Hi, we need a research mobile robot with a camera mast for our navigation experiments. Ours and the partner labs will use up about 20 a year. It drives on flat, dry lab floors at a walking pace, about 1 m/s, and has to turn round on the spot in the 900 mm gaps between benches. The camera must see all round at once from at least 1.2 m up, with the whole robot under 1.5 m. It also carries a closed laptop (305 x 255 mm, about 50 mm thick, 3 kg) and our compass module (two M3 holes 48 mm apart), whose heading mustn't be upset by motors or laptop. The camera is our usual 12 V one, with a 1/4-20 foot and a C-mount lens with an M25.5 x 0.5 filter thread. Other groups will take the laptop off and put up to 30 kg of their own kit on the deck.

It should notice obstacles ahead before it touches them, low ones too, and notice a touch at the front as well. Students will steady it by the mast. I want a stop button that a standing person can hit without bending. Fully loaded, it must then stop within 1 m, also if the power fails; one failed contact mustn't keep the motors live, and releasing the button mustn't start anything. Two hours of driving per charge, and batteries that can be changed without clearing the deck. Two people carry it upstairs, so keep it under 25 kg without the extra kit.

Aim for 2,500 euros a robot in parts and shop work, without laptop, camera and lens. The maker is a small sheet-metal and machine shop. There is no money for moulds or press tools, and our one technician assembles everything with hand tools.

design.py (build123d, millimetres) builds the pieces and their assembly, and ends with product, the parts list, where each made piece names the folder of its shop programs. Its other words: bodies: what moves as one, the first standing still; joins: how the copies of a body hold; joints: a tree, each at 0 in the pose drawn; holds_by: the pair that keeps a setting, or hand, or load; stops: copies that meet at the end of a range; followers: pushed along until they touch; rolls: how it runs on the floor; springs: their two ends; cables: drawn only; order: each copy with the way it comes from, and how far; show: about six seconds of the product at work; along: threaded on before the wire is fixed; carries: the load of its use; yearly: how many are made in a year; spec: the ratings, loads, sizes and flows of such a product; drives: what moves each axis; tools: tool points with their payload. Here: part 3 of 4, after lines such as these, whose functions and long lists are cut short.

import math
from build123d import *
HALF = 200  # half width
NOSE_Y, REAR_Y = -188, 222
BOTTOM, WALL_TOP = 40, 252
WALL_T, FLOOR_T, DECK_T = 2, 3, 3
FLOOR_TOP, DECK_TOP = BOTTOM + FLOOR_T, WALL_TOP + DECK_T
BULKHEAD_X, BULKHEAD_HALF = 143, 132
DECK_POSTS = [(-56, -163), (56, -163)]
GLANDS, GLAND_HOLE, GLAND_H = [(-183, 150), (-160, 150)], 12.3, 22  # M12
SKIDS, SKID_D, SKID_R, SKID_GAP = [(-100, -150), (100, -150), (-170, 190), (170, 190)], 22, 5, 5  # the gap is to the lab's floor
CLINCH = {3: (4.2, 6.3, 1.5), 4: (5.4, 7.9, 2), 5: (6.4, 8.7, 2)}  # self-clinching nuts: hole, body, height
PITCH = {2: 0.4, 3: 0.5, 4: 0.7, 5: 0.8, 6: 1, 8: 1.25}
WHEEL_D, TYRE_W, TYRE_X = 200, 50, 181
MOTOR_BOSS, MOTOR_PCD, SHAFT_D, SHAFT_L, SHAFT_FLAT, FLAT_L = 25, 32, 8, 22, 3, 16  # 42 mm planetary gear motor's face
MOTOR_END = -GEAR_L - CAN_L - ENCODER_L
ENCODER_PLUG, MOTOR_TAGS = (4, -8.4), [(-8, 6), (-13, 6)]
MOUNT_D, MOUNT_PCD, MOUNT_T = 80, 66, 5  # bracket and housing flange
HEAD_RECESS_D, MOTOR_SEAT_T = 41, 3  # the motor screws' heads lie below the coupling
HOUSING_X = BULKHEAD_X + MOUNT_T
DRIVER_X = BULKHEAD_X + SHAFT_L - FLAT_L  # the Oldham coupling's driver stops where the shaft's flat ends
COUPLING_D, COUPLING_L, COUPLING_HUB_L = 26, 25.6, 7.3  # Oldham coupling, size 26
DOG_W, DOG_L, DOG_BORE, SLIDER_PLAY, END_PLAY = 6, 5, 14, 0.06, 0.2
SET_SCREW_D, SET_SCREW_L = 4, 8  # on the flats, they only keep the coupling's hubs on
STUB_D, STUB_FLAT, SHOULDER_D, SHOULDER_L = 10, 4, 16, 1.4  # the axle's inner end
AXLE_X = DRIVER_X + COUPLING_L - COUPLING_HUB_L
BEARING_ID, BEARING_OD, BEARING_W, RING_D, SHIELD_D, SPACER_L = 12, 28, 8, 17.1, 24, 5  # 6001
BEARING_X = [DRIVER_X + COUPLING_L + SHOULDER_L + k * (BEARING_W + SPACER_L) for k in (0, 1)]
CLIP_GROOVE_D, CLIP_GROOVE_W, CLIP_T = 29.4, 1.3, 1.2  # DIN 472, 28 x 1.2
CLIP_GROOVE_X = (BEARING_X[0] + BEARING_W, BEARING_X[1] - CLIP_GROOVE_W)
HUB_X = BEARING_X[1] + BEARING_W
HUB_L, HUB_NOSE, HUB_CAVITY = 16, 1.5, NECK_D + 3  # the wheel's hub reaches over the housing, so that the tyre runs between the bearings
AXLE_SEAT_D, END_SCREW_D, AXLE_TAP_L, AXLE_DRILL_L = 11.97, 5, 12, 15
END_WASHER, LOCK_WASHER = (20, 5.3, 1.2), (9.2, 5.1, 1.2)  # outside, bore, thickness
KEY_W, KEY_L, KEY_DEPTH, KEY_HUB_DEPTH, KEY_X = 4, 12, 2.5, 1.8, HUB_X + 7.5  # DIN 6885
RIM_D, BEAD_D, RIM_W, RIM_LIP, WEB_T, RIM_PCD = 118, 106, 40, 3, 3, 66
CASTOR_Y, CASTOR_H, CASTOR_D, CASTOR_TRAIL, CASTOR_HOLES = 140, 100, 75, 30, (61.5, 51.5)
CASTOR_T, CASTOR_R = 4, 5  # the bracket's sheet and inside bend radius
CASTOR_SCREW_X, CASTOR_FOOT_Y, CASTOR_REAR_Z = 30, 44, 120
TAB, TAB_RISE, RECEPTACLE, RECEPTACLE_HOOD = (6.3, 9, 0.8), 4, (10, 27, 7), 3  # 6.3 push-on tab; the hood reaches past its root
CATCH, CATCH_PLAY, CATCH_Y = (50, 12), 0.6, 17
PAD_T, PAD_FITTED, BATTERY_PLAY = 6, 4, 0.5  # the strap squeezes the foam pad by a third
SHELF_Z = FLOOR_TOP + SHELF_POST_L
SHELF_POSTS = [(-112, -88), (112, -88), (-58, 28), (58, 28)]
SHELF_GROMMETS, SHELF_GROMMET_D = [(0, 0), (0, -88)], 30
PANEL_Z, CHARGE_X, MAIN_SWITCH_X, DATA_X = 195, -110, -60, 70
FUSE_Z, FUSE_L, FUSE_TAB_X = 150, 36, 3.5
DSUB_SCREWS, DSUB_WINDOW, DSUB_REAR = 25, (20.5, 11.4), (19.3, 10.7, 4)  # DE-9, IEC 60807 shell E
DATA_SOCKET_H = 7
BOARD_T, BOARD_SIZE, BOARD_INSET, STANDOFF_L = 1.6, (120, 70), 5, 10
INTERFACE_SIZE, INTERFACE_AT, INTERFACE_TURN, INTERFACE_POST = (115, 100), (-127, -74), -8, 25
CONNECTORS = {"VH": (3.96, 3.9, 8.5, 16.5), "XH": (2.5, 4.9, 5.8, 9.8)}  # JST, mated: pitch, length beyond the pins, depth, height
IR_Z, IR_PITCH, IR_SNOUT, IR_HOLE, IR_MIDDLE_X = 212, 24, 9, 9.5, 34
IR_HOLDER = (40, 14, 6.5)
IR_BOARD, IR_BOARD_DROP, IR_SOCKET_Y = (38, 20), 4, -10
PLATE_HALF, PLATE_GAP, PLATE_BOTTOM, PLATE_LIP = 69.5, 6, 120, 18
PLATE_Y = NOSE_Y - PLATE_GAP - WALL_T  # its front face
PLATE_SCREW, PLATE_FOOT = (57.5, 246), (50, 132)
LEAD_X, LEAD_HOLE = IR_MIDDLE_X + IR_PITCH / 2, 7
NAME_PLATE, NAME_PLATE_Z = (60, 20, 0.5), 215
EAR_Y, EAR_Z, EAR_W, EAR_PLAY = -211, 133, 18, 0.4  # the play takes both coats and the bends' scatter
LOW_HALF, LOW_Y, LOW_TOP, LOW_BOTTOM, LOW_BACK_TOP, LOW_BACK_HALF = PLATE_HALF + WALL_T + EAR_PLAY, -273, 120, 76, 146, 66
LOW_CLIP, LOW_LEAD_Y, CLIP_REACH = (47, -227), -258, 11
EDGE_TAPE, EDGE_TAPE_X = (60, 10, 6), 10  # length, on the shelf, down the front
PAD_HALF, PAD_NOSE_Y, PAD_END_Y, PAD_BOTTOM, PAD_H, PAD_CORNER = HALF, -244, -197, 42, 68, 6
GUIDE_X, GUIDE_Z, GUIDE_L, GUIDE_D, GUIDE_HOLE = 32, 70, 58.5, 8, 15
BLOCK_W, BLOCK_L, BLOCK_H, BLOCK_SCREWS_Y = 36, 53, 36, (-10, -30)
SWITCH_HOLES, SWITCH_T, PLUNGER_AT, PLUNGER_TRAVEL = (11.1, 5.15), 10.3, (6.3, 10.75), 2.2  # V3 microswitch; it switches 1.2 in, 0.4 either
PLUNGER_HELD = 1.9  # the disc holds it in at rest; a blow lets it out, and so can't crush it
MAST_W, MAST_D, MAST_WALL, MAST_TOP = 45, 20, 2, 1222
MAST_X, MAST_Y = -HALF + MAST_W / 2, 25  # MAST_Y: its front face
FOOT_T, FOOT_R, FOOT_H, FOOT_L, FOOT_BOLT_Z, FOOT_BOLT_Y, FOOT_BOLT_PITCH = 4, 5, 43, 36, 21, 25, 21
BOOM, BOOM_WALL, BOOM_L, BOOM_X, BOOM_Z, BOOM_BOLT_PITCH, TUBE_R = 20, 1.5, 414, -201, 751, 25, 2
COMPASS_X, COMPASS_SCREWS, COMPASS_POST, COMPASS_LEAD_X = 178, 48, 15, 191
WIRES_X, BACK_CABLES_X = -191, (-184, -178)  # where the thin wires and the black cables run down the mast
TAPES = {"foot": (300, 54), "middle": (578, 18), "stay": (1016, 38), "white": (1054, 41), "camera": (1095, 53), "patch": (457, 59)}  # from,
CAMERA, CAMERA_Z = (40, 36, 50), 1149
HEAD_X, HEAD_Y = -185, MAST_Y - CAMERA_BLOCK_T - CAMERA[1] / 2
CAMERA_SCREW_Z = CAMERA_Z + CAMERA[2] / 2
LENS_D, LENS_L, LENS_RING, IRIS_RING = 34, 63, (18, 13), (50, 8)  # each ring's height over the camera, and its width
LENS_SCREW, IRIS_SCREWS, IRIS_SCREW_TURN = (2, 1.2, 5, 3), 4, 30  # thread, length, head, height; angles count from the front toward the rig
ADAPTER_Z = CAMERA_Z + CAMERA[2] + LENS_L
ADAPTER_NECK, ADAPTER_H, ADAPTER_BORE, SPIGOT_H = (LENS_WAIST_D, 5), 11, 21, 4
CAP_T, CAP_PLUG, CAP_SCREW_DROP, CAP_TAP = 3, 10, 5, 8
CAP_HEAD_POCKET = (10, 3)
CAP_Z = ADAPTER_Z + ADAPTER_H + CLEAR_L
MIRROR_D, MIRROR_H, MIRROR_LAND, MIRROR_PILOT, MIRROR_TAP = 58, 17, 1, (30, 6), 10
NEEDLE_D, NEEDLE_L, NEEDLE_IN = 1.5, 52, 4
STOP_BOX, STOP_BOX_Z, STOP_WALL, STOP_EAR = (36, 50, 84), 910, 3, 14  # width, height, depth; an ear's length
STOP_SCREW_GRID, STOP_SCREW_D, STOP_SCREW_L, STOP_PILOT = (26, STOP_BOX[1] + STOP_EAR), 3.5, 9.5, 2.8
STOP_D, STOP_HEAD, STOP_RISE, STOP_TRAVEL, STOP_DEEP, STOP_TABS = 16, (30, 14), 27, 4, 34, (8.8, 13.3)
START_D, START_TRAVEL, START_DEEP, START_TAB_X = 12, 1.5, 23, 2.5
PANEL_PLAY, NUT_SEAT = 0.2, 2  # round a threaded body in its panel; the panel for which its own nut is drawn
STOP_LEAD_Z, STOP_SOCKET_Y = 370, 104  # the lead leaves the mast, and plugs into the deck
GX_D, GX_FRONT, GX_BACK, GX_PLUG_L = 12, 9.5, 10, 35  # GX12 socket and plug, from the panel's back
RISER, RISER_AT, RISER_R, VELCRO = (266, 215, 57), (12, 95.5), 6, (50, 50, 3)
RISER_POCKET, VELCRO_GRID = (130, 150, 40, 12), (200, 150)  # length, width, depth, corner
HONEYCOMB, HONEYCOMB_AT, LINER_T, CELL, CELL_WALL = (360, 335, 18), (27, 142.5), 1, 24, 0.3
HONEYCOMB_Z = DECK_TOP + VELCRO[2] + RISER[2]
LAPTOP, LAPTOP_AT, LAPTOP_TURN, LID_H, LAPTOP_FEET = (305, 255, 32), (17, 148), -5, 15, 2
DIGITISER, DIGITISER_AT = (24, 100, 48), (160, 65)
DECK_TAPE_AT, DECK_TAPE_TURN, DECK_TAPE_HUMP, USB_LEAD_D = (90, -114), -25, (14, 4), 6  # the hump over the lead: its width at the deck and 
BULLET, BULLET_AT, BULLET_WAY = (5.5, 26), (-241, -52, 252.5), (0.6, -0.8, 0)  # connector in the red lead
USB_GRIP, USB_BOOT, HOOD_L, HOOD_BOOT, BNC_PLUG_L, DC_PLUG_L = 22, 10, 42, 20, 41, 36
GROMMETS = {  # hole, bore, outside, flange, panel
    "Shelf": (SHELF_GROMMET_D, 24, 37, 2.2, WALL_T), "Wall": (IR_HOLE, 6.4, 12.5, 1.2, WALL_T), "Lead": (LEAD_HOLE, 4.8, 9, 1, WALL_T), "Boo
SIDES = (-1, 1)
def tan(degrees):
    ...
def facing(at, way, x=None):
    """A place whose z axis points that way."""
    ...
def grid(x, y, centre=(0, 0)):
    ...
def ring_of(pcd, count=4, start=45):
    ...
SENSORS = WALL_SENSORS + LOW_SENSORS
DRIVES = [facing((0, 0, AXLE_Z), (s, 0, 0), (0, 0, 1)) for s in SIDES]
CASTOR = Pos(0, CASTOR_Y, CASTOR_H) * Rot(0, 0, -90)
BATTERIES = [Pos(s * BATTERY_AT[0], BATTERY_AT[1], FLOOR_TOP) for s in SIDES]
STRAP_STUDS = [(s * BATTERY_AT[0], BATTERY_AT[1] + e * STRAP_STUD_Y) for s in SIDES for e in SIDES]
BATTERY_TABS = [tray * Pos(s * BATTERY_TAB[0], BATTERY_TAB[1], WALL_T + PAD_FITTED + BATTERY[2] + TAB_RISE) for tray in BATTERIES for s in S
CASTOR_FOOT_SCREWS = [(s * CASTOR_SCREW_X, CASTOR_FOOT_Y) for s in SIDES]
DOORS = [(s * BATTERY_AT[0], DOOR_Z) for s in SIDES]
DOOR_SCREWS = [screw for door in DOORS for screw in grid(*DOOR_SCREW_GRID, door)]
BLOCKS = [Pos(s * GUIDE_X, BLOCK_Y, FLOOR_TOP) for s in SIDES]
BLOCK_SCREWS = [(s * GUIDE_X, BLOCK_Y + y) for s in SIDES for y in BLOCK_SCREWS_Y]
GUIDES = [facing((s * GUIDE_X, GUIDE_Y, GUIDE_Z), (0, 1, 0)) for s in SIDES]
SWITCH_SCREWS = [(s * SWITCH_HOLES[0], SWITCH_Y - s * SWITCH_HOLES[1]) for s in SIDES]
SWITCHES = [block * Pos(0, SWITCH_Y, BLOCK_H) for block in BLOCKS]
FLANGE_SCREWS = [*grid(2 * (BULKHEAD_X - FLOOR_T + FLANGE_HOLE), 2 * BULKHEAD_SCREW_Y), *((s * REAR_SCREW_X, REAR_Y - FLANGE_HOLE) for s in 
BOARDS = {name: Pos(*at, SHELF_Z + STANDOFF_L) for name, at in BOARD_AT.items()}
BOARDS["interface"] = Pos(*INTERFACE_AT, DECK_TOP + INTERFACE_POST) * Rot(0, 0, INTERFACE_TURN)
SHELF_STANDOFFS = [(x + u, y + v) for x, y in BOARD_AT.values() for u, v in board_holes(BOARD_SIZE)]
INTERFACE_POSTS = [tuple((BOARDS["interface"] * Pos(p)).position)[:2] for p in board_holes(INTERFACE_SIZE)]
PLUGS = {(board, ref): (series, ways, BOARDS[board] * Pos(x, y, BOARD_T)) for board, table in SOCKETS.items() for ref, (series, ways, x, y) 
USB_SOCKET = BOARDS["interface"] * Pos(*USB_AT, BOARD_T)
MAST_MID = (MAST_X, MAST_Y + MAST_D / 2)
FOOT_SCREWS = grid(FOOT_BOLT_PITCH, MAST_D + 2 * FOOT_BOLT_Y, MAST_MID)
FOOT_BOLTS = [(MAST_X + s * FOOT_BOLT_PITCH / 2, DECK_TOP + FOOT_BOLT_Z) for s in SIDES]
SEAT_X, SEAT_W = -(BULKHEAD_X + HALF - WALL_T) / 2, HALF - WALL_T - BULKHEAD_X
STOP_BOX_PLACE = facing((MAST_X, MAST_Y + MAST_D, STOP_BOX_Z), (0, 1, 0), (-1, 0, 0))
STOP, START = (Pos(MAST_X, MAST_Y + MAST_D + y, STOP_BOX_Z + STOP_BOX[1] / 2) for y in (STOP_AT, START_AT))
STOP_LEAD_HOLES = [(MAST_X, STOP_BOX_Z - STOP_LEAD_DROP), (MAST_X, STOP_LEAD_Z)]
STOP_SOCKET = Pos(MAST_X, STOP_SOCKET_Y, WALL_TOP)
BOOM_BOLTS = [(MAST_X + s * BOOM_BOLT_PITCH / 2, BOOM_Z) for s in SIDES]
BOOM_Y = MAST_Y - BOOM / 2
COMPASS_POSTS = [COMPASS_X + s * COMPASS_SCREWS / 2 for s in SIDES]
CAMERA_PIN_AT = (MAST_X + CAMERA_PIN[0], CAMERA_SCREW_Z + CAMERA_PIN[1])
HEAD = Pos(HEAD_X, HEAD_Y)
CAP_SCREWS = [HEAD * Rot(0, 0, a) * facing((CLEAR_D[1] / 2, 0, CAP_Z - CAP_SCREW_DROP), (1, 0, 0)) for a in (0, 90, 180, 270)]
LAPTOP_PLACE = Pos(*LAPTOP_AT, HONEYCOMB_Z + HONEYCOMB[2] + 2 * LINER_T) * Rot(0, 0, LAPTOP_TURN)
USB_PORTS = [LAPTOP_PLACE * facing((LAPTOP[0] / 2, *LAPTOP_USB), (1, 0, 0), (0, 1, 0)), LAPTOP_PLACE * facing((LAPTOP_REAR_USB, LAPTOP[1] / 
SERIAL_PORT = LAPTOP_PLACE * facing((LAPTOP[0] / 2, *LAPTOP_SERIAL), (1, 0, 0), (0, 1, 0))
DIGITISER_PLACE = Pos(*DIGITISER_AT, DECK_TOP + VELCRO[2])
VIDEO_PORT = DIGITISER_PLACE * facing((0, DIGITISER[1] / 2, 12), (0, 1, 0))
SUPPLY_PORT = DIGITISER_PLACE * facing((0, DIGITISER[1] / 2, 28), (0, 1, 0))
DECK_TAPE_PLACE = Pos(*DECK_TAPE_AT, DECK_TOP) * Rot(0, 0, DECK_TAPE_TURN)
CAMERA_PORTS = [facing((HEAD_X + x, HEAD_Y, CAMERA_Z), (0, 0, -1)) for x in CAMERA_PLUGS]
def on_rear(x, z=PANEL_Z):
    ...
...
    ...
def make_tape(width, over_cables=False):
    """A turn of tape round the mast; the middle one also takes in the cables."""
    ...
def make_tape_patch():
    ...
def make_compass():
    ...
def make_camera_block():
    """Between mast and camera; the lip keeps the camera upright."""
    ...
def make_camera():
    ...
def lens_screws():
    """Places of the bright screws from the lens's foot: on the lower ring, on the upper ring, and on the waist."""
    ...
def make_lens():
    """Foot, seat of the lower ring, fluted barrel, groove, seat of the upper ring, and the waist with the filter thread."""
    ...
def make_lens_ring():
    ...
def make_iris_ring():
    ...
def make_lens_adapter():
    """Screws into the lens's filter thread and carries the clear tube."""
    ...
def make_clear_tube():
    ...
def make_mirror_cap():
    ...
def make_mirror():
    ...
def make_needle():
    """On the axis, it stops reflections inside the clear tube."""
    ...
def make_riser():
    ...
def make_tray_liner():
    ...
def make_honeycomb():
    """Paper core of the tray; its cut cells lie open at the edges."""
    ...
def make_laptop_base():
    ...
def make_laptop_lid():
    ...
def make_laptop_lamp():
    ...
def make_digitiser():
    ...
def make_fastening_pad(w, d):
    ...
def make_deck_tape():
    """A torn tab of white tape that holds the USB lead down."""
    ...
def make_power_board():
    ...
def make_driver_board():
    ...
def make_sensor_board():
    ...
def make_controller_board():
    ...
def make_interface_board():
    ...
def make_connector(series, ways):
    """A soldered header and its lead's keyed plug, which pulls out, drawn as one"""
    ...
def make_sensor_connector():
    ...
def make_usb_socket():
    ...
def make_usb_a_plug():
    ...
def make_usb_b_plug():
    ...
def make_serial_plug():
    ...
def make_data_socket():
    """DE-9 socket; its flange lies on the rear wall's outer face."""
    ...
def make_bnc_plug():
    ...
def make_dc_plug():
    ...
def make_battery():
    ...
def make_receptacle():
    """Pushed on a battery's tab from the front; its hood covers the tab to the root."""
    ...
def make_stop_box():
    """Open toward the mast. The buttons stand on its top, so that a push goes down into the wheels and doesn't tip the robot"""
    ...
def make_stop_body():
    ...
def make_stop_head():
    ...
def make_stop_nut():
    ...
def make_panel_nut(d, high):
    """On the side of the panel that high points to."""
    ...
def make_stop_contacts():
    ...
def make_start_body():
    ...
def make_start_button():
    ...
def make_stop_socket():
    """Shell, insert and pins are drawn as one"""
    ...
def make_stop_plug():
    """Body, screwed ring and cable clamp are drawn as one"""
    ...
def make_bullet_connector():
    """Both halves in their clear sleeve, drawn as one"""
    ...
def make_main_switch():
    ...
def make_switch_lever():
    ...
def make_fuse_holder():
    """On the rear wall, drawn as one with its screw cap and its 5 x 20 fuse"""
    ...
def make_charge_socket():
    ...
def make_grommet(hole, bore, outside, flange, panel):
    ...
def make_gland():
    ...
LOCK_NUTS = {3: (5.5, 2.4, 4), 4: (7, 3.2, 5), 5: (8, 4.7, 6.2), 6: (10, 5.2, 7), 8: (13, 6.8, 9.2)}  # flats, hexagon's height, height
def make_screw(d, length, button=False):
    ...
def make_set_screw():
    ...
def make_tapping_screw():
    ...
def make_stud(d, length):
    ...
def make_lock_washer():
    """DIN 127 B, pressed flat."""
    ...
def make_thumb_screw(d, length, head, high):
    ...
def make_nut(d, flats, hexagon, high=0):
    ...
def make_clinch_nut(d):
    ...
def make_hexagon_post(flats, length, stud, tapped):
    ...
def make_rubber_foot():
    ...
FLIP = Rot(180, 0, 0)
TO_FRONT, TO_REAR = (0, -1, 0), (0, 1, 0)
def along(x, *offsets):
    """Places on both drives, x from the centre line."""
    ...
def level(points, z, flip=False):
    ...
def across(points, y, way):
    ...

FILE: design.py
def plugs(series, ways):
    return [place for s, w, place in PLUGS.values() if (s, w) == (series, ways)]


IR_BACK = WALL_T + IR_HOLDER[2]
SET_SCREWS = [facing((flat + SET_SCREW_L, 0, x + COUPLING_HUB_L / 2), (1, 0, 0)) for flat, x in ((SHAFT_FLAT, DRIVER_X), (STUB_FLAT, AXLE_X))]
PLATE_SCREWS = [(s * PLATE_SCREW[0], PLATE_SCREW[1]) for s in SIDES]
LEAD_HOLES = [(s * LEAD_X, IR_Z) for s in SIDES]
CASTOR_REAR_SCREWS = [(s * CASTOR_SCREW_X, CASTOR_REAR_Z) for s in SIDES]
CASTOR_BOLTS = grid(*CASTOR_HOLES[::-1], (0, CASTOR_Y))
DATA_SCREWS = [(DATA_X + s * DSUB_SCREWS / 2, PANEL_Z) for s in SIDES]
CLIP_SCREWS = [(s * LOW_CLIP[0], LOW_CLIP[1]) for s in SIDES]
COMPASS_AT = [(x, BOOM_Y) for x in COMPASS_POSTS]
BOOM_TOP = BOOM_Z + BOOM / 2
MAST_BACK = MAST_Y + MAST_D
USB_B_PORT = USB_SOCKET * facing((8, 0, 5.5), (1, 0, 0), (0, 1, 0))
SERIAL_PORTS = [SERIAL_PORT, on_rear(DATA_X) * Pos(0, 0, DATA_SOCKET_H)]
CAMERA_SLEEVES = [CAMERA_PIN_AT, (HEAD_X, CAMERA_SCREW_Z)]


def copies(piece, *places):
    return [place * piece for group in places for place in (group if isinstance(group, list) else [group])]


if __name__ == "__main__":
    clinch = {d: make_clinch_nut(d) for d in CLINCH}
    lock_nut = {d: make_nut(d, *sizes) for d, sizes in LOCK_NUTS.items()}
    plain_nut, lamp = make_nut(3, 5.5, 2.4), make_infrared_lamp()
    assembly = Compound(children=[
        # tub
        make_floor(),  # Floor-1
        make_front_wall(),  # Front wall-1
        *copies(make_side_wall(), [Pos(s * (HALF - WALL_T / 2), 0) for s in SIDES]),  # Side wall

        *copies(make_bulkhead(), [Rot(0, 0, a) * Pos(BULKHEAD_X, 0) for a in (180, 0)]),  # Bulkhead
        *copies(make_wheel_arch(), [Pos(s * (BULKHEAD_X + HALF - WALL_T) / 2, 0) for s in SIDES]),  # Wheel arch
        Pos(SEAT_X, MAST_MID[1], WALL_TOP) * make_mast_seat(),  # Mast seat-1
        *copies(make_tray_catch(), [facing((x, CATCH_Y, FLOOR_TOP), TO_FRONT, (1, 0, 0)) for x, _ in DOORS]),  # Tray catch
        *copies(clinch[4], level(FLANGE_SCREWS, WALL_TOP - FLOOR_T, True)),  # Tub nut M4
        *copies(clinch[5], level(CASTOR_FOOT_SCREWS, BOTTOM, True), [p * FLIP for p in along(BULKHEAD_X - FLOOR_T, *ring_of(MOUNT_PCD))]),  # Tub nut M5
        *copies(clinch[5], level(FOOT_SCREWS, WALL_TOP - FLOOR_T, True)),  # Seat nut
        *copies(make_deck_post(), level(DECK_POSTS, FLOOR_TOP)),  # Deck post
        *copies(make_shelf_post(), level(SHELF_POSTS, FLOOR_TOP)),  # Shelf post
        *copies(make_screw(4, 12, True), level(DECK_POSTS + SHELF_POSTS, BOTTOM, True)),  # Post screw
        *copies(make_skid(), level(SKIDS, BOTTOM)),  # Skid
        *copies(make_screw(5, 14, True), level(SKIDS, FLOOR_TOP)),  # Skid screw
        # castor
        make_castor_bracket(),  # Castor bracket-1
        CASTOR * make_castor_plate(),  # Castor plate-1
        CASTOR * make_castor_fork(),  # Castor fork-1
        CASTOR * make_castor_wheel(),  # Castor wheel-1
        *copies(make_screw(8, 20, True), level(CASTOR_BOLTS, CASTOR_H - 2.5, True)),  # Castor bolt
        *copies(lock_nut[8], level(CASTOR_BOLTS, CASTOR_H + CASTOR_T)),  # Castor nut
        *copies(clinch[5], across(CASTOR_REAR_SCREWS, REAR_Y - FLOOR_T - CASTOR_T, TO_FRONT)),  # Castor bracket nut
        *copies(make_screw(5, 10, True), level(CASTOR_FOOT_SCREWS, FLOOR_TOP + CASTOR_T), across(CASTOR_REAR_SCREWS, REAR_Y, TO_REAR)),  # Castor bracket screw
        # drives
        *copies(make_gearbox(), along(BULKHEAD_X)),  # Gearbox
        *copies(make_motor(), along(BULKHEAD_X)),  # Motor
        *copies(make_motor_shaft(), along(BULKHEAD_X)),  # Motor shaft
        *copies(make_motor_bracket(), along(BULKHEAD_X)),  # Motor bracket
        *copies(make_screw(4, 10, True), along(BULKHEAD_X + MOTOR_SEAT_T, *ring_of(MOTOR_PCD))),  # Motor screw
        *copies(make_coupling_driver(), along(DRIVER_X)),  # Coupling driver
        *copies(make_coupling_slider(), along(DRIVER_X + COUPLING_HUB_L + END_PLAY)),  # Coupling slider
        *copies(make_coupling_follower(), [p * FLIP for p in along(DRIVER_X + COUPLING_L)]),  # Coupling follower
        *copies(make_axle(), along(AXLE_X)),  # Axle
        *copies(make_set_screw(), [drive * place for drive in DRIVES for place in SET_SCREWS]),  # Set screw
        *copies(make_bearing_housing(), along(HOUSING_X)),  # Bearing housing
        *copies(make_bearing_outer_ring(), [drive * Pos(0, 0, x) for drive in DRIVES for x in BEARING_X]),  # Bearing outer ring
        *copies(make_bearing_inner_ring(), [drive * Pos(0, 0, x) for drive in DRIVES for x in BEARING_X]),  # Bearing inner ring
        *copies(make_inner_spacer(), along(BEARING_X[0] + BEARING_W)),  # Inner spacer
        *copies(make_circlip(), [drive * Pos(0, 0, x) for drive in DRIVES for x in (CLIP_GROOVE_X[0], BEARING_X[1] - CLIP_T)]),  # Circlip
        *copies(make_screw(5, 16), along(HOUSING_X + MOUNT_T, *ring_of(MOUNT_PCD))),  # Housing screw
        *copies(make_key(), [p * facing((BEARING_ID / 2 - KEY_DEPTH, 0, 0), (1, 0, 0), (0, 0, 1)) for p in along(KEY_X)]),  # Key
        *copies(make_inner_rim(), [p * FLIP for p in along(TYRE_X)]),  # Inner rim
        *copies(make_outer_rim(), along(TYRE_X)),  # Outer rim
        *copies(make_tyre(), along(TYRE_X)),  # Tyre
        *copies(make_screw(5, 14, True), along(TYRE_X + WEB_T, *ring_of(RIM_PCD))),  # Rim bolt
        *copies(lock_nut[5], [p * FLIP for p in along(TYRE_X - WEB_T, *ring_of(RIM_PCD))]),  # Rim nut
        *copies(plain_ring(*END_WASHER), along(HUB_X + HUB_L)),  # End washer
        *copies(make_lock_washer(), along(HUB_X + HUB_L + END_WASHER[2])),  # Lock washer
        *copies(make_screw(END_SCREW_D, 12, True), along(HUB_X + HUB_L + END_WASHER[2] + LOCK_WASHER[2])),  # End screw
        # bumper
        *copies(make_guide_block(), BLOCKS),  # Guide block
        *copies(make_screw(5, 14, True), level(BLOCK_SCREWS, BOTTOM, True)),  # Block screw
        *copies(make_guide_rod(), GUIDES),  # Guide rod
        *copies(make_switch_disc(), [p * Pos(0, 0, GUIDE_L) for p in GUIDES]),  # Switch disc
        *copies(make_screw(4, 10, True), [p * Pos(0, 0, GUIDE_L + WALL_T) for p in GUIDES]),  # Disc screw
        *copies(make_bumper_spring(), GUIDES),  # Bumper spring
        *copies(plain_ring(12, 6.4, 1.6), [p * FLIP for p in GUIDES]),  # Spring washer
        Pos(0, 0, PAD_BOTTOM + 2) * make_bumper_strip(),  # Bumper strip-1
        *copies(lock_nut[6], [p * FLIP * Pos(0, 0, 1.6 + WALL_T) for p in GUIDES]),  # Bumper nut
        Pos(0, 0, PAD_BOTTOM) * make_bumper_pad(),  # Bumper pad-1
        *copies(make_microswitch(), SWITCHES),  # Bumper switch
        *copies(make_switch_plunger(), [p * Pos(0, -PLUNGER_HELD) for p in SWITCHES]),  # Switch plunger
        *copies(make_screw(3, 20, True), [block * Pos(*at, BLOCK_H + SWITCH_T) for block in BLOCKS for at in SWITCH_SCREWS]),  # Switch screw
        # infrared sensors
        *copies(make_sensor_holder(), [p * Pos(0, 0, WALL_T) for p in SENSORS]),  # Sensor holder
        *copies(make_infrared_board(), [p * Pos(0, 0, IR_BACK) for p in SENSORS]),  # Infrared board
        *copies(lamp, [p * Pos(-IR_PITCH / 2, 0, IR_BACK) * FLIP for p in SENSORS]),  # Infrared emitter
        *copies(lamp, [p * Pos(IR_PITCH / 2, 0, IR_BACK) * FLIP for p in SENSORS]),  # Infrared receiver
        *copies(make_sensor_connector(), [p * Pos(0, IR_SOCKET_Y, IR_BACK + BOARD_T) for p in SENSORS]),  # Sensor connector
        *copies(make_screw(3, 16, True), [p * FLIP for p in SENSORS]),  # Sensor screw
        *copies(lock_nut[3], [p * Pos(0, 0, IR_BACK + BOARD_T) for p in SENSORS]),  # Sensor nut
        # batteries and rear wall
        *copies(make_battery_tray(), BATTERIES),  # Battery tray
        *copies(make_battery_pad(), [p * Pos(0, 0, WALL_T) for p in BATTERIES]),  # Battery pad
        *copies(make_battery(), [p * Pos(0, 0, WALL_T + PAD_FITTED) for p in BATTERIES]),  # Battery
        *copies(make_battery_strap(), [p * Pos(0, 0, WALL_T) for p in BATTERIES]),  # Battery strap
        *copies(make_stud(4, 10), level(STRAP_STUDS, FLOOR_TOP)),  # Strap stud
        *copies(lock_nut[4], level(STRAP_STUDS, FLOOR_TOP + 2 * WALL_T)),  # Strap nut
        *copies(make_receptacle(), BATTERY_TABS),  # Receptacle
        *copies(make_tray_knob(), across(DOORS, REAR_Y + WALL_T, TO_REAR)),  # Tray knob
        *copies(make_screw(5, 10, True), across(DOORS, REAR_Y, TO_FRONT)),  # Knob screw
        *copies(clinch[3], across(DOOR_SCREWS, REAR_Y - FLOOR_T, TO_FRONT)),  # Door nut
        *copies(make_screw(3, 8, True), across(DOOR_SCREWS, REAR_Y + WALL_T, TO_REAR)),  # Door screw
        FUSE * make_fuse_holder(),  # Fuse holder-1
        FUSE * FLIP * Pos(0, 0, FLOOR_T) * make_nut(12, 14, 2.5),  # Fuse holder nut-1
        MAIN_SWITCH * make_main_switch(),  # Main switch-1
        MAIN_SWITCH * make_switch_lever(),  # Main switch lever-1
        on_rear(MAIN_SWITCH_X) * make_nut(12, 14, 2.5),  # Main switch nut-1
        on_rear(CHARGE_X) * make_charge_socket(),  # Charge socket-1
        on_rear(CHARGE_X) * FLIP * Pos(0, 0, FLOOR_T) * make_nut(8, 10, 2),  # Charge socket nut-1
        on_rear(DATA_X) * make_data_socket(),  # Data socket-1
        *copies(make_hexagon_post(4.75, DATA_SOCKET_H - 1, 8, 4), across(DATA_SCREWS, REAR_Y + 1, TO_REAR)),  # Data socket post
        *copies(plain_nut, [facing((x, REAR_Y - FLOOR_T, z), TO_FRONT, (0, 0, 1)) for x, z in DATA_SCREWS]),  # Data socket nut
        # shelf and boards
        Pos(0, 0, SHELF_Z) * make_shelf(),  # Shelf-1
        *copies(plain_ring(CLINCH[3][0], 3, STANDOFF_L), level(SHELF_STANDOFFS, SHELF_Z)),  # Shelf standoff
        *copies(make_grommet(*GROMMETS["Shelf"]), level(SHELF_GROMMETS, SHELF_Z + WALL_T)),  # Shelf grommet
        *copies(make_screw(4, 10, True), level(SHELF_POSTS, SHELF_Z + WALL_T)),  # Shelf screw
        BOARDS["power"] * make_power_board(),  # Power board-1
        BOARDS["driver"] * make_driver_board(),  # Driver board-1
        BOARDS["sensor"] * make_sensor_board(),  # Sensor board-1
        BOARDS["controller"] * make_controller_board(),  # Controller board-1
        *copies(make_screw(3, 6, True), level(SHELF_STANDOFFS, SHELF_Z + STANDOFF_L + BOARD_T), level(INTERFACE_POSTS, DECK_TOP + INTERFACE_POST + BOARD_T)),  # Board screw
        *copies(make_connector("VH", 2), plugs("VH", 2)),  # Connector VH2
        *copies(make_connector("VH", 3), plugs("VH", 3)),  # Connector VH3
        *copies(make_connector("XH", 2), plugs("XH", 2)),  # Connector XH2
        *copies(make_connector("XH", 3), plugs("XH", 3)),  # Connector XH3
        *copies(make_connector("XH", 4), plugs("XH", 4)),  # Connector XH4
        *copies(make_connector("XH", 5), plugs("XH", 5)),  # Connector XH5
        *copies(make_connector("XH", 10), plugs("XH", 10)),  # Connector XH10
        *copies(make_connector("XH", 14), plugs("XH", 14)),  # Connector XH14
        # deck, front plate and low bracket
        Pos(0, 0, WALL_TOP) * make_deck(),  # Deck-1
        *copies(clinch[3], level(INTERFACE_POSTS, WALL_TOP, True)),  # Deck nut
        *copies(make_gland(), level(GLANDS, DECK_TOP)),  # Gland
        *copies(make_nut(12, 15, 2.8), level(GLANDS, WALL_TOP, True)),  # Gland nut
        STOP_SOCKET * make_stop_socket(),  # Stop socket-1
        STOP_SOCKET * Pos(0, 0, DECK_T - NUT_SEAT) * make_panel_nut(GX_D, 2),  # Stop socket nut-1
        *copies(make_screw(4, 10, True), level(DECK_POSTS + FLANGE_SCREWS, DECK_TOP)),  # Deck screw
        Pos(0, 0, WALL_TOP) * make_edge_trim(),  # Edge trim-1
        make_front_plate(),  # Front plate-1
        facing((0, PLATE_Y, NAME_PLATE_Z), TO_FRONT, (1, 0, 0)) * make_name_plate(),  # Name plate-1
        *copies(plain_ring(CLINCH[3][0], 3, WALL_T + PLATE_GAP), across(PLATE_SCREWS, NOSE_Y + WALL_T, TO_FRONT)),  # Plate spacer
        *copies(make_rubber_foot(), across([(s * PLATE_FOOT[0], PLATE_FOOT[1]) for s in SIDES], PLATE_Y + WALL_T, TO_FRONT)),  # Plate foot
        *copies(make_screw(3, 8, True), across(PLATE_SCREWS, PLATE_Y, TO_FRONT)),  # Plate screw
        *copies(clinch[4], [facing((s * (PLATE_HALF + WALL_T), EAR_Y, EAR_Z), (-s, 0, 0)) for s in SIDES], level(CLIP_SCREWS, LOW_TOP - WALL_T, True)),  # Front nut
        make_low_bracket(),  # Low bracket-1
        Pos(EDGE_TAPE_X, LOW_Y, LOW_TOP) * make_edge_tape(),  # Edge tape-1
        *copies(make_thumb_screw(4, 8, 12, 8), [facing((s * (LOW_HALF + 2 * WALL_T), EAR_Y, EAR_Z), (s, 0, 0)) for s in SIDES]),  # Bracket thumb screw
        Pos(LOW_CLIP[0] + CLIP_REACH, LOW_CLIP[1], LOW_TOP) * Rot(0, 0, 180) * make_p_clip(),  # Lead clip-1
        Pos(*CLIP_SCREWS[0], LOW_TOP) * make_screw(4, 6, True),  # Spare clip screw-1
        Pos(*CLIP_SCREWS[1], LOW_TOP + 2.4) * make_screw(4, 8, True),  # Clip screw-1
        *copies(make_grommet(*GROMMETS["Wall"]), across(LEAD_HOLES, NOSE_Y, TO_FRONT)),  # Wall grommet
        *copies(make_grommet(*GROMMETS["Lead"]), across(LEAD_HOLES, PLATE_Y, TO_FRONT), Pos(0, LOW_LEAD_Y, LOW_TOP), across(STOP_LEAD_HOLES, MAST_BACK, TO_REAR)),  # Lead grommet
        # mast and boom
        *copies(make_mast_foot(), [Pos(*MAST_MID, DECK_TOP) * Rot(0, 0, a) * Pos(0, -MAST_D / 2) for a in (0, 180)]),  # Mast foot
        *copies(make_screw(5, 14, True), level(FOOT_SCREWS, DECK_TOP + FOOT_T)),  # Foot screw
        Pos(*MAST_MID, DECK_TOP) * make_mast(),  # Mast-1
        *copies(make_screw(5, 35, True), across(FOOT_BOLTS, MAST_Y - FOOT_T, TO_FRONT)),  # Mast bolt
        *copies(lock_nut[5], across(FOOT_BOLTS, MAST_BACK + FOOT_T, TO_REAR)),  # Mast nut
        Pos(BOOM_X, BOOM_Y, BOOM_Z) * make_boom(),  # Boom-1
        *copies(make_screw(4, 50), across(BOOM_BOLTS, MAST_Y - BOOM, TO_FRONT)),  # Boom bolt
        *copies(make_boom_sleeve(), across(BOOM_BOLTS, MAST_Y - BOOM, TO_REAR), level(COMPASS_AT, BOOM_TOP - BOOM)),  # Boom sleeve
        facing((MAST_X, MAST_BACK, BOOM_Z), TO_REAR, (1, 0, 0)) * make_clamp_plate(),  # Clamp plate-1
        *copies(lock_nut[4], across(BOOM_BOLTS, MAST_BACK + FLOOR_T, TO_REAR)),  # Boom nut
        Pos(COMPASS_LEAD_X, BOOM_Y, BOOM_TOP) * make_grommet(*GROMMETS["Boom"]),  # Boom grommet-1
        *copies(plain_ring(6, 3.2, COMPASS_POST), level(COMPASS_AT, BOOM_TOP)),  # Compass spacer
        Pos(COMPASS_X, BOOM_Y, BOOM_TOP + COMPASS_POST) * make_compass(),  # Compass-1
        *copies(make_screw(3, 40), level(COMPASS_AT, BOOM_TOP + COMPASS_POST + BOARD_T)),  # Compass screw
        *copies(plain_nut, level(COMPASS_AT, BOOM_TOP - BOOM, True)),  # Compass nut
        make_stay(),  # Stay-1
        Pos(*MAST_MID, TAPES["foot"][0]) * make_tape(TAPES["foot"][1]),  # Foot tape-1
        Pos(*MAST_MID, TAPES["middle"][0]) * make_tape(TAPES["middle"][1], True),  # Cable tape-1
        Pos(*MAST_MID, TAPES["stay"][0]) * make_tape(TAPES["stay"][1]),  # Grey tape-1
        Pos(*MAST_MID, TAPES["white"][0]) * make_tape(TAPES["white"][1]),  # White tape-1
        Pos(*MAST_MID, TAPES["camera"][0]) * make_tape(TAPES["camera"][1]),  # Top tape-1
        Pos(MAST_X, MAST_Y, TAPES["patch"][0]) * make_tape_patch(),  # Tape patch-1
        # stop and start buttons
        STOP_BOX_PLACE * make_stop_box(),  # Stop box-1
        *copies(make_tapping_screw(), [STOP_BOX_PLACE * Pos(x, y, STOP_WALL) for x, y in grid(*STOP_SCREW_GRID)]),  # Stop box screw
        STOP * make_stop_body(),  # Stop button body-1
        STOP * make_stop_head(),  # Stop button head-1
        STOP * Pos(0, 0, NUT_SEAT - STOP_WALL) * make_stop_nut(),  # Stop button nut-1
        STOP * make_stop_contacts(),  # Stop button contacts-1
        START * make_start_body(),  # Start button body-1
        START * make_start_button(),  # Start button-1
        START * Pos(0, 0, NUT_SEAT - STOP_WALL) * make_panel_nut(START_D, -3),  # Start button nut-1
        STOP_SOCKET * make_stop_plug(),  # Stop plug-1
        # camera and panoramic head
        *copies(make_mast_sleeve(), across(CAMERA_SLEEVES, MAST_BACK, TO_FRONT)),  # Mast sleeve
        Pos(MAST_X, MAST_Y, CAMERA_SCREW_Z) * make_camera_block(),  # Camera block-1
        *copies(make_screw(5, 25), across(CAMERA_SLEEVES[:1], MAST_BACK, TO_REAR)),  # Camera block screw
        HEAD * Pos(0, 0, CAMERA_Z) * make_camera(),  # Camera-1
        *copies(make_screw(6.35, 31.75), across(CAMERA_SLEEVES[1:], MAST_BACK, TO_REAR)),  # Camera screw
        HEAD * Pos(0, 0, CAMERA_Z + CAMERA[2]) * make_lens(),  # Lens-1
        HEAD * Pos(0, 0, CAMERA_Z + CAMERA[2] + LENS_RING[0]) * make_lens_ring(),  # Lens ring-1
        HEAD * Pos(0, 0, CAMERA_Z + CAMERA[2] + IRIS_RING[0]) * make_iris_ring(),  # Iris ring-1
        *copies(make_thumb_screw(*LENS_SCREW), [HEAD * Pos(0, 0, CAMERA_Z + CAMERA[2]) * place for place in lens_screws()]),  # Lens screw
        HEAD * Pos(0, 0, ADAPTER_Z) * make_lens_adapter(),  # Lens adapter-1
        HEAD * Pos(0, 0, ADAPTER_Z + ADAPTER_H) * make_clear_tube(),  # Clear tube-1
        HEAD * Pos(0, 0, CAP_Z) * make_mirror_cap(),  # Mirror cap-1
        HEAD * Pos(0, 0, CAP_Z - CAP_PLUG) * make_mirror(),  # Mirror-1
        HEAD * Pos(0, 0, CAP_Z - CAP_PLUG - MIRROR_H + NEEDLE_IN - NEEDLE_L) * make_needle(),  # Needle-1
        HEAD * Pos(0, 0, CAP_Z + CAP_T - CAP_HEAD_POCKET[1]) * make_screw(5, 12, True),  # Mirror screw-1
        *copies(make_thumb_screw(3, 10, 7, 8), CAP_SCREWS),  # Cap screw
        *copies(make_bnc_plug(), CAMERA_PORTS[0], VIDEO_PORT),  # Video plug
        *copies(make_dc_plug(), CAMERA_PORTS[1], SUPPLY_PORT),  # Supply plug
        # interface board, laptop and what carries it
        *copies(make_hexagon_post(5.5, INTERFACE_POST, 6, 6), level(INTERFACE_POSTS, DECK_TOP)),  # Interface post
        BOARDS["interface"] * make_interface_board(),  # Interface board-1
        USB_SOCKET * make_usb_socket(),  # USB socket-1
        USB_B_PORT * make_usb_b_plug(),  # USB B plug-1
        *copies(make_fastening_pad(*VELCRO[:2]), level(grid(*VELCRO_GRID, RISER_AT), DECK_TOP)),  # Riser pad
        Pos(*RISER_AT, DECK_TOP + VELCRO[2]) * make_riser(),  # Riser-1
        *copies(make_tray_liner(), [Pos(*HONEYCOMB_AT, HONEYCOMB_Z + z) for z in (0, LINER_T + HONEYCOMB[2])]),  # Tray liner
        Pos(*HONEYCOMB_AT, HONEYCOMB_Z + LINER_T) * make_honeycomb(),  # Tray core-1
        LAPTOP_PLACE * make_laptop_base(),  # Laptop-1
        LAPTOP_PLACE * Pos(0, 0, LAPTOP_FEET + LAPTOP[2]) * make_laptop_lid(),  # Laptop lid-1
        LAPTOP_PLACE * facing((131, 4 - LAPTOP[1] / 2, 24), TO_FRONT) * make_laptop_lamp(),  # Laptop lamp-1

        *copies(make_usb_a_plug(), USB_PORTS),  # USB A plug
        *copies(make_serial_plug(), SERIAL_PORTS),  # Serial plug
        Pos(*DIGITISER_AT, DECK_TOP) * make_fastening_pad(14, 80),  # Digitiser pad-1
        DIGITISER_PLACE * make_digitiser(),  # Digitiser-1
        DECK_TAPE_PLACE * make_deck_tape(),  # Deck tape-1
        facing(BULLET_AT, BULLET_WAY) * make_bullet_connector(),  # Bullet connector-1
    ])


# ================================================================ cables
BEND = 3.6  # radius of a laid cable's bends, in diameters
X, Y, Z = Vector(1, 0, 0), Vector(0, 1, 0), Vector(0, 0, 1)


def numbers(v):
    return [round(c, 3) for c in v]


def at(place, *offset):
    return (place * Pos(*offset)).position


def way(place, *local):
    return at(place, *local) - place.position


def plug(board, ref, pole=0):
    """Where a lead leaves its plug; pole picks one wire, in half pitches from the middle."""
    series, _, place = PLUGS[board, ref]
    return at(place, pole * CONNECTORS[series][0] / 2, 0, CONNECTORS[series][3])


def laid(d, *points):
    """Straight from point to point, with round bends."""
    p = [Vector(q) for q in points]
    ways = [(b - a).normalized() for a, b in zip(p, p[1:])]
    run = [(p[0], ways[0])]
    for corner, a, b in zip(p[1:], ways, ways[1:]):
        back = BEND * d * tan(a.get_angle(b) / 2)
        run += [(corner - a * back, a), (corner + b * back, b)]
    return run + [(p[-1], ways[-1])]


def hung(*points):
    """A smooth run through the points; one that is given with a direction keeps it."""
    p = [Vector(q[0] if len(q) == 2 else q) for q in points]
    return [(p[k], Vector(q[1]) if len(q) == 2 else ((p[k] - p[k - 1]).normalized() + (p[k + 1] - p[k]).normalized())) for k, q in enumerate(points)]


def cable(d, finish, run):
    return {"d": d, "finish": finish, "through": [["base", numbers(p), numbers(w.normalized())] for p, w in run]}


def bridge(d, finish, start, end, high, *via):
    """From one upright terminal to another, at that height."""
    return cable(d, finish, laid(d, start, *((x, y, high) for x, y in (tuple(start)[:2], *via, tuple(end)[:2])), end))


def to_rear(d, finish, start, end, turn_y):
    """From an upright plug to a terminal on the rear wall."""
    x, y, z = end
    return cable(d, finish, laid(d, start, (start.X, start.Y, z), (x, turn_y, z), end))


RED, BLACK, GREY, PALE, WHITE = "red plastic", "black plastic", "grey plastic", "#d9d5c0 plastic", "white plastic"
POLES = [at(tab, 0, RECEPTACLE_HOOD - RECEPTACLE[1], 0) for tab in BATTERY_TABS]
SENSOR_LEADS = [at(p, 0, IR_SOCKET_Y - 5.8, IR_BACK + BOARD_T + 2.4) for p in SENSORS]


def encoder_lead(drive, ref, high):
    start, end = at(drive, *ENCODER_PLUG, BULKHEAD_X + MOTOR_END - 4.5), plug("driver", ref)
    x, y = -start.X, start.Y / 2
    return cable(4, GREY, laid(4, start, (x, start.Y, start.Z), (x, y, SHELF_Z - 8), (x, y, high), (end.X, end.Y, high), end))


def motor_wires(k, ref):
    """Two single wires of 1 mm2, round the shelf's rear edge."""
    wires = []
    for s, finish, tag in zip(SIDES, (RED, BLACK), MOTOR_TAGS):
        start, end = at(DRIVES[k], *tag, BULKHEAD_X + MOTOR_END - 1), plug("driver", ref, s)
        x, y, high = 2 * SIDES[k], 50 + 2 * s, 216 - 8 * k - 2 * s
        wires.append(cable(2.4, finish, laid(2.4, start, (x, start.Y, start.Z), (x, y, start.Z), (x, y, high), (end.X, end.Y, high), end)))
    return wires


def bumper_leads(switch, ref, y):
    """On the common and the normally open contact, which is held shut at rest."""
    common, made_at_rest, high = at(switch, -9, -15.95, SWITCH_T / 2), at(switch, 21.9, -1.5, SWITCH_T / 2), 168
    starts = [(tab, tab + out, tab + out + Z * 30) for tab, out in ((common, -Y * 12), (made_at_rest, X * 12))]
    return [cable(1.4, finish, laid(1.4, *start, (4 * s, y, SHELF_Z - 15), (4 * s, y, high + 2 * s), plug("sensor", ref, -s) + Z * (14 + 2 * s), plug("sensor", ref, -s)))
            for s, finish, start in zip(SIDES, (BLACK, "yellow plastic"), starts)]


def fuse_lead(s, pole):
    end = at(FUSE, s * FUSE_TAB_X, 0, -FUSE_L)
    return cable(3, RED, laid(3, pole, (pole.X, 90, pole.Z), (end.X, 90, end.Z), end))


def battery_lead(finish, pole, end, high, *via):
    """Its loop, like the fuse leads', lets the tray come 90 mm out, where the receptacles are pulled off."""
    loop = [(pole.X, y, z) for y, z in ((125, pole.Z), (125, 235), (70, 235), (70, high))]
    return cable(3, finish, laid(3, pole, *loop, *((x, y, high) for x, y in (*via, tuple(end)[:2])), end))


def stop_leads():
    """Four cores from the box down inside the mast to the plug, and from the socket to the power board."""
    (x, top), (_, low) = STOP_LEAD_HOLES
    inside, end, socket, board = MAST_Y + MAST_WALL + 2.2, Vector(x, MAST_BACK + 1.5, top), at(STOP_SOCKET, 0, 0, -GX_BACK), plug("power", "J4")
    stop = [at(STOP, *tab, -STOP_DEEP) for tab in grid(*STOP_TABS)]
    start = [at(START, s * START_TAB_X, 0, -START_DEEP) for s in SIDES]
    cores = [(end + X * u + Z * v, tab) for u, v, tab in ((-1.3, 0, stop[0]), (0, -1.3, stop[1]), (1.3, 0, stop[2]), (0, 1.3, start[1]))]
    links = [(stop[1], stop[3]), (stop[0], start[0])]
    return [cable(4, GREY, laid(4, end, (x, inside, top), (x, inside, low), (x, STOP_SOCKET_Y, low), at(STOP_SOCKET, 0, 0, GX_PLUG_L))),
            cable(4, GREY, laid(4, socket, (x, socket.Y, 203), (x, 140, 203), (board.X, 140, 203), (board.X, board.Y, 203), board)),
            *[cable(1.2, "blue plastic", laid(1.2, a, (tab.X, tab.Y, a.Z), tab)) for a, tab in cores],
            *[bridge(1.2, "blue plastic", a, b, a.Z - 5) for a, b in links]]


def inner_sensor_lead(s, ref):
    end = plug("sensor", ref)
    return laid(4, (s * LEAD_X, PLATE_Y, IR_Z), (s * LEAD_X * 0.98, NOSE_Y + 14, IR_Z), (s * 36, NOSE_Y + 45, IR_Z), (end.X, end.Y, IR_Z), end)


def compass_wire(s, finish):
    """Through the boom, down the mast's front and to the interface board; a twisted pair is drawn as one wire"""
    side, top, face = s * 0.9, BOOM_TOP + COMPASS_POST - 9, MAST_Y - 1.2
    y, z = BOOM_Y - 6.3 + side, BOOM_Z - 6
    inside = laid(1.6, (COMPASS_LEAD_X, BOOM_Y + side, top), (COMPASS_LEAD_X, BOOM_Y + side, z), (COMPASS_X - 10, y, z), (BOOM_X, y, z))
    down = [((WIRES_X + side, face, high), -Z) for high in (sum(TAPES["middle"]) + 2, TAPES["middle"][0] - 2, sum(TAPES["patch"]) + 2, TAPES["patch"][0] - 2)]
    free = [(x + side, y + side, z) for x, y, z in ((-214, 13, 724), (-207, 17, 698), (-192, 20, 677), (-185, 21, 640), (-195, 22, 548), (-188, 18, 403), (-172, 5, 351), (-161, -17, 325))]
    return cable(1.6, finish, inside[:-1] + hung(inside[-1], *free[:4], *down[:2], free[4], *down[2:], *free[5:], (plug("interface", "J2", s), -Z)))


def behind_mast(x, d):
    return [((x, MAST_BACK + d / 2 + 0.3, z), -Z) for z in (sum(TAPES["middle"]) + 2, TAPES["middle"][0] - 2)]


def through_deck(d, ref, gland, high, pole=0):
    start, (x, y) = plug("power", ref, pole), gland
    return laid(d, start, (start.X, start.Y, high), (start.X, y, high), (x, y, high), (x, y, DECK_TOP + GLAND_H))


def interface_return():
    """The red lead's partner: beside it through the gland, then over the deck between mast and riser"""
    inside = through_deck(1.6, "J8", (GLANDS[1][0], GLANDS[1][1] + 2.4), 226, 1)
    return cable(1.6, BLACK, inside[:-1] + hung(inside[-1], (-150, 148, 289), (-141, 130, 272), ((-140, 90, 256), -Y), ((-140, 25, 256), -Y), (-140, 0, 280), (-142, -22, 303), (-158, -52, 312),
                                                (plug("interface", "J3", 1), -Z)))


def backward(run):
    return [(p, -w) for p, w in run[::-1]]


def tail(port, length, leaving=True):
    return at(port, 0, 0, length), way(port, 0, 0, 1 if leaving else -1)


CLIP_X, CLIP_Z = LOW_CLIP[0] + CLIP_REACH, LOW_TOP + 3.7
USB_L, SERIAL_L = USB_GRIP + USB_BOOT, HOOD_L + HOOD_BOOT
BULLET_ENDS = [(Vector(BULLET_AT) + Vector(BULLET_WAY) * s * BULLET[1] / 2, BULLET_WAY) for s in SIDES]

# Rails
#   24 V battery: two 12 V 7.2 Ah blocks, joined through the 10 A fuse in the rear wall, on the power board's J1; main switch on J2; a 1 A charger feeds J3, ahead of the switch, through a diode.
#   The charge lead has the only three-way XH plug, its middle way empty, so that it fits neither 12 V outlet.
#   24 V controls, 0.6 A: behind the power board's self-resetting 1 A fuse, for both converters and the stop circuit.
#   24 V drives, 9 A peak: through the 16 A relay K1; J5 to the driver board's J1, wires of 1.5 mm2. K1 closes only once 22 ohm has charged the drivers to 18 V.
#   12 V, 1 A: converter on the power board; J7 to the camera (0.2 A), J8 by a red and a black wire to the interface board's J3, whose relay feeds the digitiser from J4 (0.3 A).
#   5 V, 1 A: converter on the power board; J6 to the controller, which passes it to the sensor board, the sensors and the encoders.
#   The laptop runs on its own cells.
# Stop
#   Stop button (2 NC) and start button on the mast: four-core lead, by the plug on the deck to the power board's J4.
#   The first contact holds the latch relay K2, and with it K1; only the start button picks K2 up, so that releasing the stop starts nothing.
#   The second contact feeds, through K2 and the third wire of J5, the driver board's two motor relays and its 12 V gate supply. Either channel alone cuts the motors off.
#   The controller reads that feed and the drive rail (J6): after a stop it clears its loops, and it stays off if the rail doesn't fall.
# Loads
#   Left and right motor, 2.8 A rated and 4.5 A peak: a bridge of four 60 V, 35 A MOSFETs each, driver board J2 and J3, two wires of 1 mm2.
#   A shunt in each motor's own line reports the current, and comparators chop the bridge at 4.5 A, driving or braking.
#   Brake: a motor relay that drops (stop, main switch, controller off) puts 18 ohm across its motor: 1.1 A and 2.3 N m at 1 m/s, at rest in 0.3 m, or 0.7 m with the payload. There is no parking brake.
#   Encoders, 5 V 20 mA: driver board J5 and J6, four-core leads. Drive signals, currents and encoder pulses: driver J4 to controller J2.
#   Controller J4 to the data socket, and by the serial lead to the laptop, which also loads its program (DTR resets it).
#   Six infrared sensors: sensor board J2 to J7. Two bumper switches: J8 and J9. Sensor J1 to controller J3.
#   Compass: interface J2, two twisted pairs; the interface board reaches the laptop by USB, with a TVS array at its socket. Camera: video lead to the digitiser, and USB to the laptop.
# Leads are cut and crimped on the bench; one that passes a grommet or gland is threaded first, and its contacts are then clicked into their housing.
CABLES = [
    battery_lead(BLACK, POLES[0], plug("power", "J1", -1), 178),
    *[fuse_lead(s, pole) for s, pole in zip(SIDES, POLES[1:3])],
    battery_lead(RED, POLES[3], plug("power", "J1", 1), 176, (60, 42), (-90, 42)),
    *[to_rear(3, RED, plug("power", "J2", s), at(MAIN_SWITCH, x, 0, -28), 150) for s, x in zip(SIDES, (-9.5, 0))],
    *[to_rear(1.6, finish, plug("power", "J3", 2 * s), at(on_rear(CHARGE_X), 1.8 * s, 0, -13), 150) for s, finish in zip(SIDES, (RED, BLACK))],
    *stop_leads(),
    *[bridge(d, finish, plug("power", "J5", pole), plug("driver", "J1", pole), high) for d, finish, pole, high in ((3, RED, -2, 188), (3, BLACK, 0, 183), (1.9, "blue plastic", 2, 178))],
    bridge(3.5, GREY, plug("power", "J6"), plug("controller", "J1"), 182),
    bridge(5, GREY, plug("driver", "J4"), plug("controller", "J2"), 190, (104, -18), (128, -50), (104, -82)),
    bridge(4.5, GREY, plug("sensor", "J1"), plug("controller", "J3"), 195),
    to_rear(3.5, GREY, plug("controller", "J4"), at(on_rear(DATA_X), 0, 0, -9), 120),
    *[wire for k, ref in enumerate(("J2", "J3")) for wire in motor_wires(k, ref)],
    *[encoder_lead(drive, ref, high) for drive, ref, high in zip(DRIVES, ("J5", "J6"), (195, 201))],
    *bumper_leads(SWITCHES[0], "J8", -84),
    *bumper_leads(SWITCHES[1], "J9", -92),
    *[bridge(3, WHITE, SENSOR_LEADS[k], plug("sensor", ref), high, *via)
      for k, ref, high, via in ((0, "J2", 172, [(-128, -142)]), (1, "J3", 176, []), (2, "J6", 180, [(70, -145), (-25, -145)]), (3, "J7", 172, [(120, -138), (-10, -138)]))],
    cable(4, WHITE, hung((SENSOR_LEADS[4], -Z), ((-65, -259, 77), -X), (-83, -254, 92), (-100, -242, 122), (-82, -226, 156), (-57, -215, 193), ((-LEAD_X, PLATE_Y, IR_Z), Y))[:-1]
          + inner_sensor_lead(-1, "J4")),
    cable(4, WHITE, hung((SENSOR_LEADS[5], -Z), ((37, -260, 77), -X), ((18, LOW_LEAD_Y, 77), -X), ((0, LOW_LEAD_Y, 95), Z), ((0, LOW_LEAD_Y, LOW_TOP - 1), Z), ((15, LOW_LEAD_Y, 134), X),
                         (42, -255, 127), ((CLIP_X, LOW_CLIP[1] - 6, CLIP_Z), Y), ((CLIP_X, LOW_CLIP[1] + 4, CLIP_Z), Y), (52, -208, 140), ((LEAD_X, -211, 197), Z), ((LEAD_X, PLATE_Y, IR_Z), Y))[:-1]
          + inner_sensor_lead(1, "J5")),
    compass_wire(-1, "orange plastic"),
    compass_wire(1, "#c9c26a plastic"),
    cable(5, "black rubber", hung(tail(CAMERA_PORTS[0], BNC_PLUG_L), (-199, 1, 1015), (-215, 0, 921), (-225, 2, 853), (-222, 12, 803), (-210, 34, 755), (-200, 54, 690), *behind_mast(BACK_CABLES_X[0], 5),
                                  (-188, 53, 510), (-212, 60, 445), (-243, 63, 404), (-292, 66, 343), (-329, 70, 290), (-332, 74, 253), (-304, 80, 226), (-264, 97, 217), (-232, 140, 234),
                                  (-207, 188, 263), (-150, 212, 264), (0, 213, 260), (122, 214, 262), (155, 198, 267), tail(VIDEO_PORT, BNC_PLUG_L, False))),
    cable(4, "black rubber", hung(tail(CAMERA_PORTS[1], DC_PLUG_L), (-167, 1, 1060), (-171, 0, 996), (-184, 0, 901), (-198, 0, 824), (-208, 12, 775), (-206, 42, 735), (-188, 58, 675),
                                  *behind_mast(BACK_CABLES_X[1], 4), (-160, 51, 548), (-140, 55, 518), (-150, 58, 485), (-185, 66, 440), (-213, 69, 409), (-240, 71, 375), (-257, 76, 329), (-250, 87, 298),
                                  (-230, 112, 289), (-196, 141, 296), ((*GLANDS[0], DECK_TOP + GLAND_H), -Z))[:-1] + backward(through_deck(4, "J7", GLANDS[0], 216))),
    cable(3, RED, through_deck(3, "J8", GLANDS[1], 226, -1)[:-1] + hung(((*GLANDS[1], DECK_TOP + GLAND_H), Z), (-168, 137, 294), (-192, 114, 291), (-213, 52, 285), (-240, 20, 279), (-253, -10, 264),
                                                             *BULLET_ENDS, (-219, -71, 259), (-208, -71, 277), (-201, -70, 295), (-187, -69.5, 303), (plug("interface", "J3", -1), -Z))),
    interface_return(),
    cable(2.5, RED, hung((plug("interface", "J4"), Z), (-81, -122, 309), (-68, -122, 297), (-46, -122, 270), (-10, -110, 259), (40, -75, 257), (120, -32, 257), (174, 5, 257), (184, 70, 258), (188, 140, 270),
                         (185, 166, 280), (171, 171, 285), tail(SUPPLY_PORT, DC_PLUG_L, False))),
    cable(USB_LEAD_D, PALE, hung(tail(USB_PORTS[0], USB_L), (226, 14, 344), (246, -1, 326), (249, -25, 298), (231, -60, 273), (197, -99, 263), (149, -125, 260),
                                 *[(at(DECK_TAPE_PLACE, x, 0, USB_LEAD_D / 2), way(DECK_TAPE_PLACE, -1, 0, 0)) for x in (18, -18)], (36, -101, 273), (0, -100, 284), tail(USB_B_PORT, USB_L, False))),
    cable(6, PALE, hung(tail(SERIAL_PORT, SERIAL_L), (256, 53, 352), (274, 78, 342), (256, 108, 346), (220, 122, 358), (192, 102, 370), (187, 45, 373), (174, 8, 361), (146, -9, 348), (100, -12, 341),
                        (-19, -12, 339), (-105, -7, 344), (-138, 4, 352), ((-150.5, 32, 358), Y), (-147, 110, 368), (-158, 170, 368), (-172, 215, 338), (-165, 262, 275), (-100, 312, 218), (0, 336, 197),
                        (52, 328, 195), tail(SERIAL_PORTS[1], SERIAL_L, False))),
    cable(4, BLACK, hung(tail(USB_PORTS[1], USB_L), (142, 325, 338), (146, 330, 315), (152, 305, 299), (158, 200, 298), (at(DIGITISER_PLACE, 0, DIGITISER[1] / 2, 41), -Y))),
]


# ================================================================ product
def made(name, material, finish, **more):
    return {name: {"folder": name.lower().replace(" ", "_"), "material": material, "finish": finish, **more}}


def standard(names, size, **more):
    return {name: {"bought": size, **more} for name in names.split(", ")}


def unit(name, sold_as, material, finish, grams, **more):
    return {name: {"bought": sold_as, "material": material, "finish": finish, "grams": grams, **more}}


def thread(male, d, pitch, start, end):
    ends = [list(p) if isinstance(p, tuple) else [0, 0, p] for p in (start, end)]
    return {"male": male, "d": d, "pitch": pitch, "from": numbers(ends[0]), "to": numbers(ends[1])}


def lens_taps(places, foot=0):
    """The lens screws' tapped holes, in a part that begins so far above the lens's foot."""
    d, length = LENS_SCREW[:2]
    return [thread(False, d, PITCH[d], *(tuple(at(Pos(0, 0, -foot) * place, 0, 0, z)) for z in (0, -length))) for place in places]


def some(name, *which):
    return [f"{name}-{n}" for n in which]


def first(name, count):
    return some(name, *range(1, count + 1))


def side_of(name, side, each=1):
    """The copies on the left (0) or right (1)."""
    return some(name, *range(side * each + 1, side * each + each + 1))


def put(what, *moves):
    """A step; the moves lead from its place outward."""
    step = {"put": what if isinstance(what, list) else [what]}
    if len(moves) == 1:
        step.update({"from": numbers(moves[0].normalized()), "travel": round(moves[0].length)})
    elif moves:
        step["path"] = [numbers(move) for move in moves]
    return step


def aside(name, steps, *moves):
    return [{"group": name, "steps": steps}, put("@" + name, *moves)]


SHEET, BAR, TUBE = "aluminium 5052-H32", "aluminium 6061-T6", "aluminium 6063-T6"
BLUE, SLATE, ANODISED = "#58aeee paint", "#3d5a78 paint", "#232427 anodised"
GEAR_MOTOR = "planetary gear motor 42 mm, 24 V, 110 rpm, 2.7 N m, encoder"
SWIVEL_CASTOR = "swivel castor, top plate 77 x 67, 75 x 25 rubber, 60 kg"
MICROSWITCH = "snap-action microswitch V3, plunger, 5 A 250 V, tabs 4.8"
STOP_BUTTON, START_BUTTON = "emergency stop button 16 mm, 30 mm head, twist release, 2 NC", "panel push button 12 mm, momentary, flush, 2 A"
DRIVE_WHEEL = "drive wheel 200 x 50, solid ribbed tyre on a die-cast split rim, bore 12 with keyway 4, 60 kg"
COUPLING = "Oldham coupling 26 x 25.6, 10 N m, acetal slider, D-bores 8 and 10"
STOP_SOCKET_SOLD = "GX aviation connector, 12 mm panel socket, 4 pins, 125 V, 5 A"
TOGGLE = "battery isolating toggle with a 12 mm bush, on-off, 15 A 28 V DC"
NOTEBOOK, ZOOM = "laptop computer 305 x 255, with its own cells", "C-mount lens 6 mm, filter thread M25.5"
INCH_PITCH = {20: 1.27, 32: 0.794}

PIECES = {}
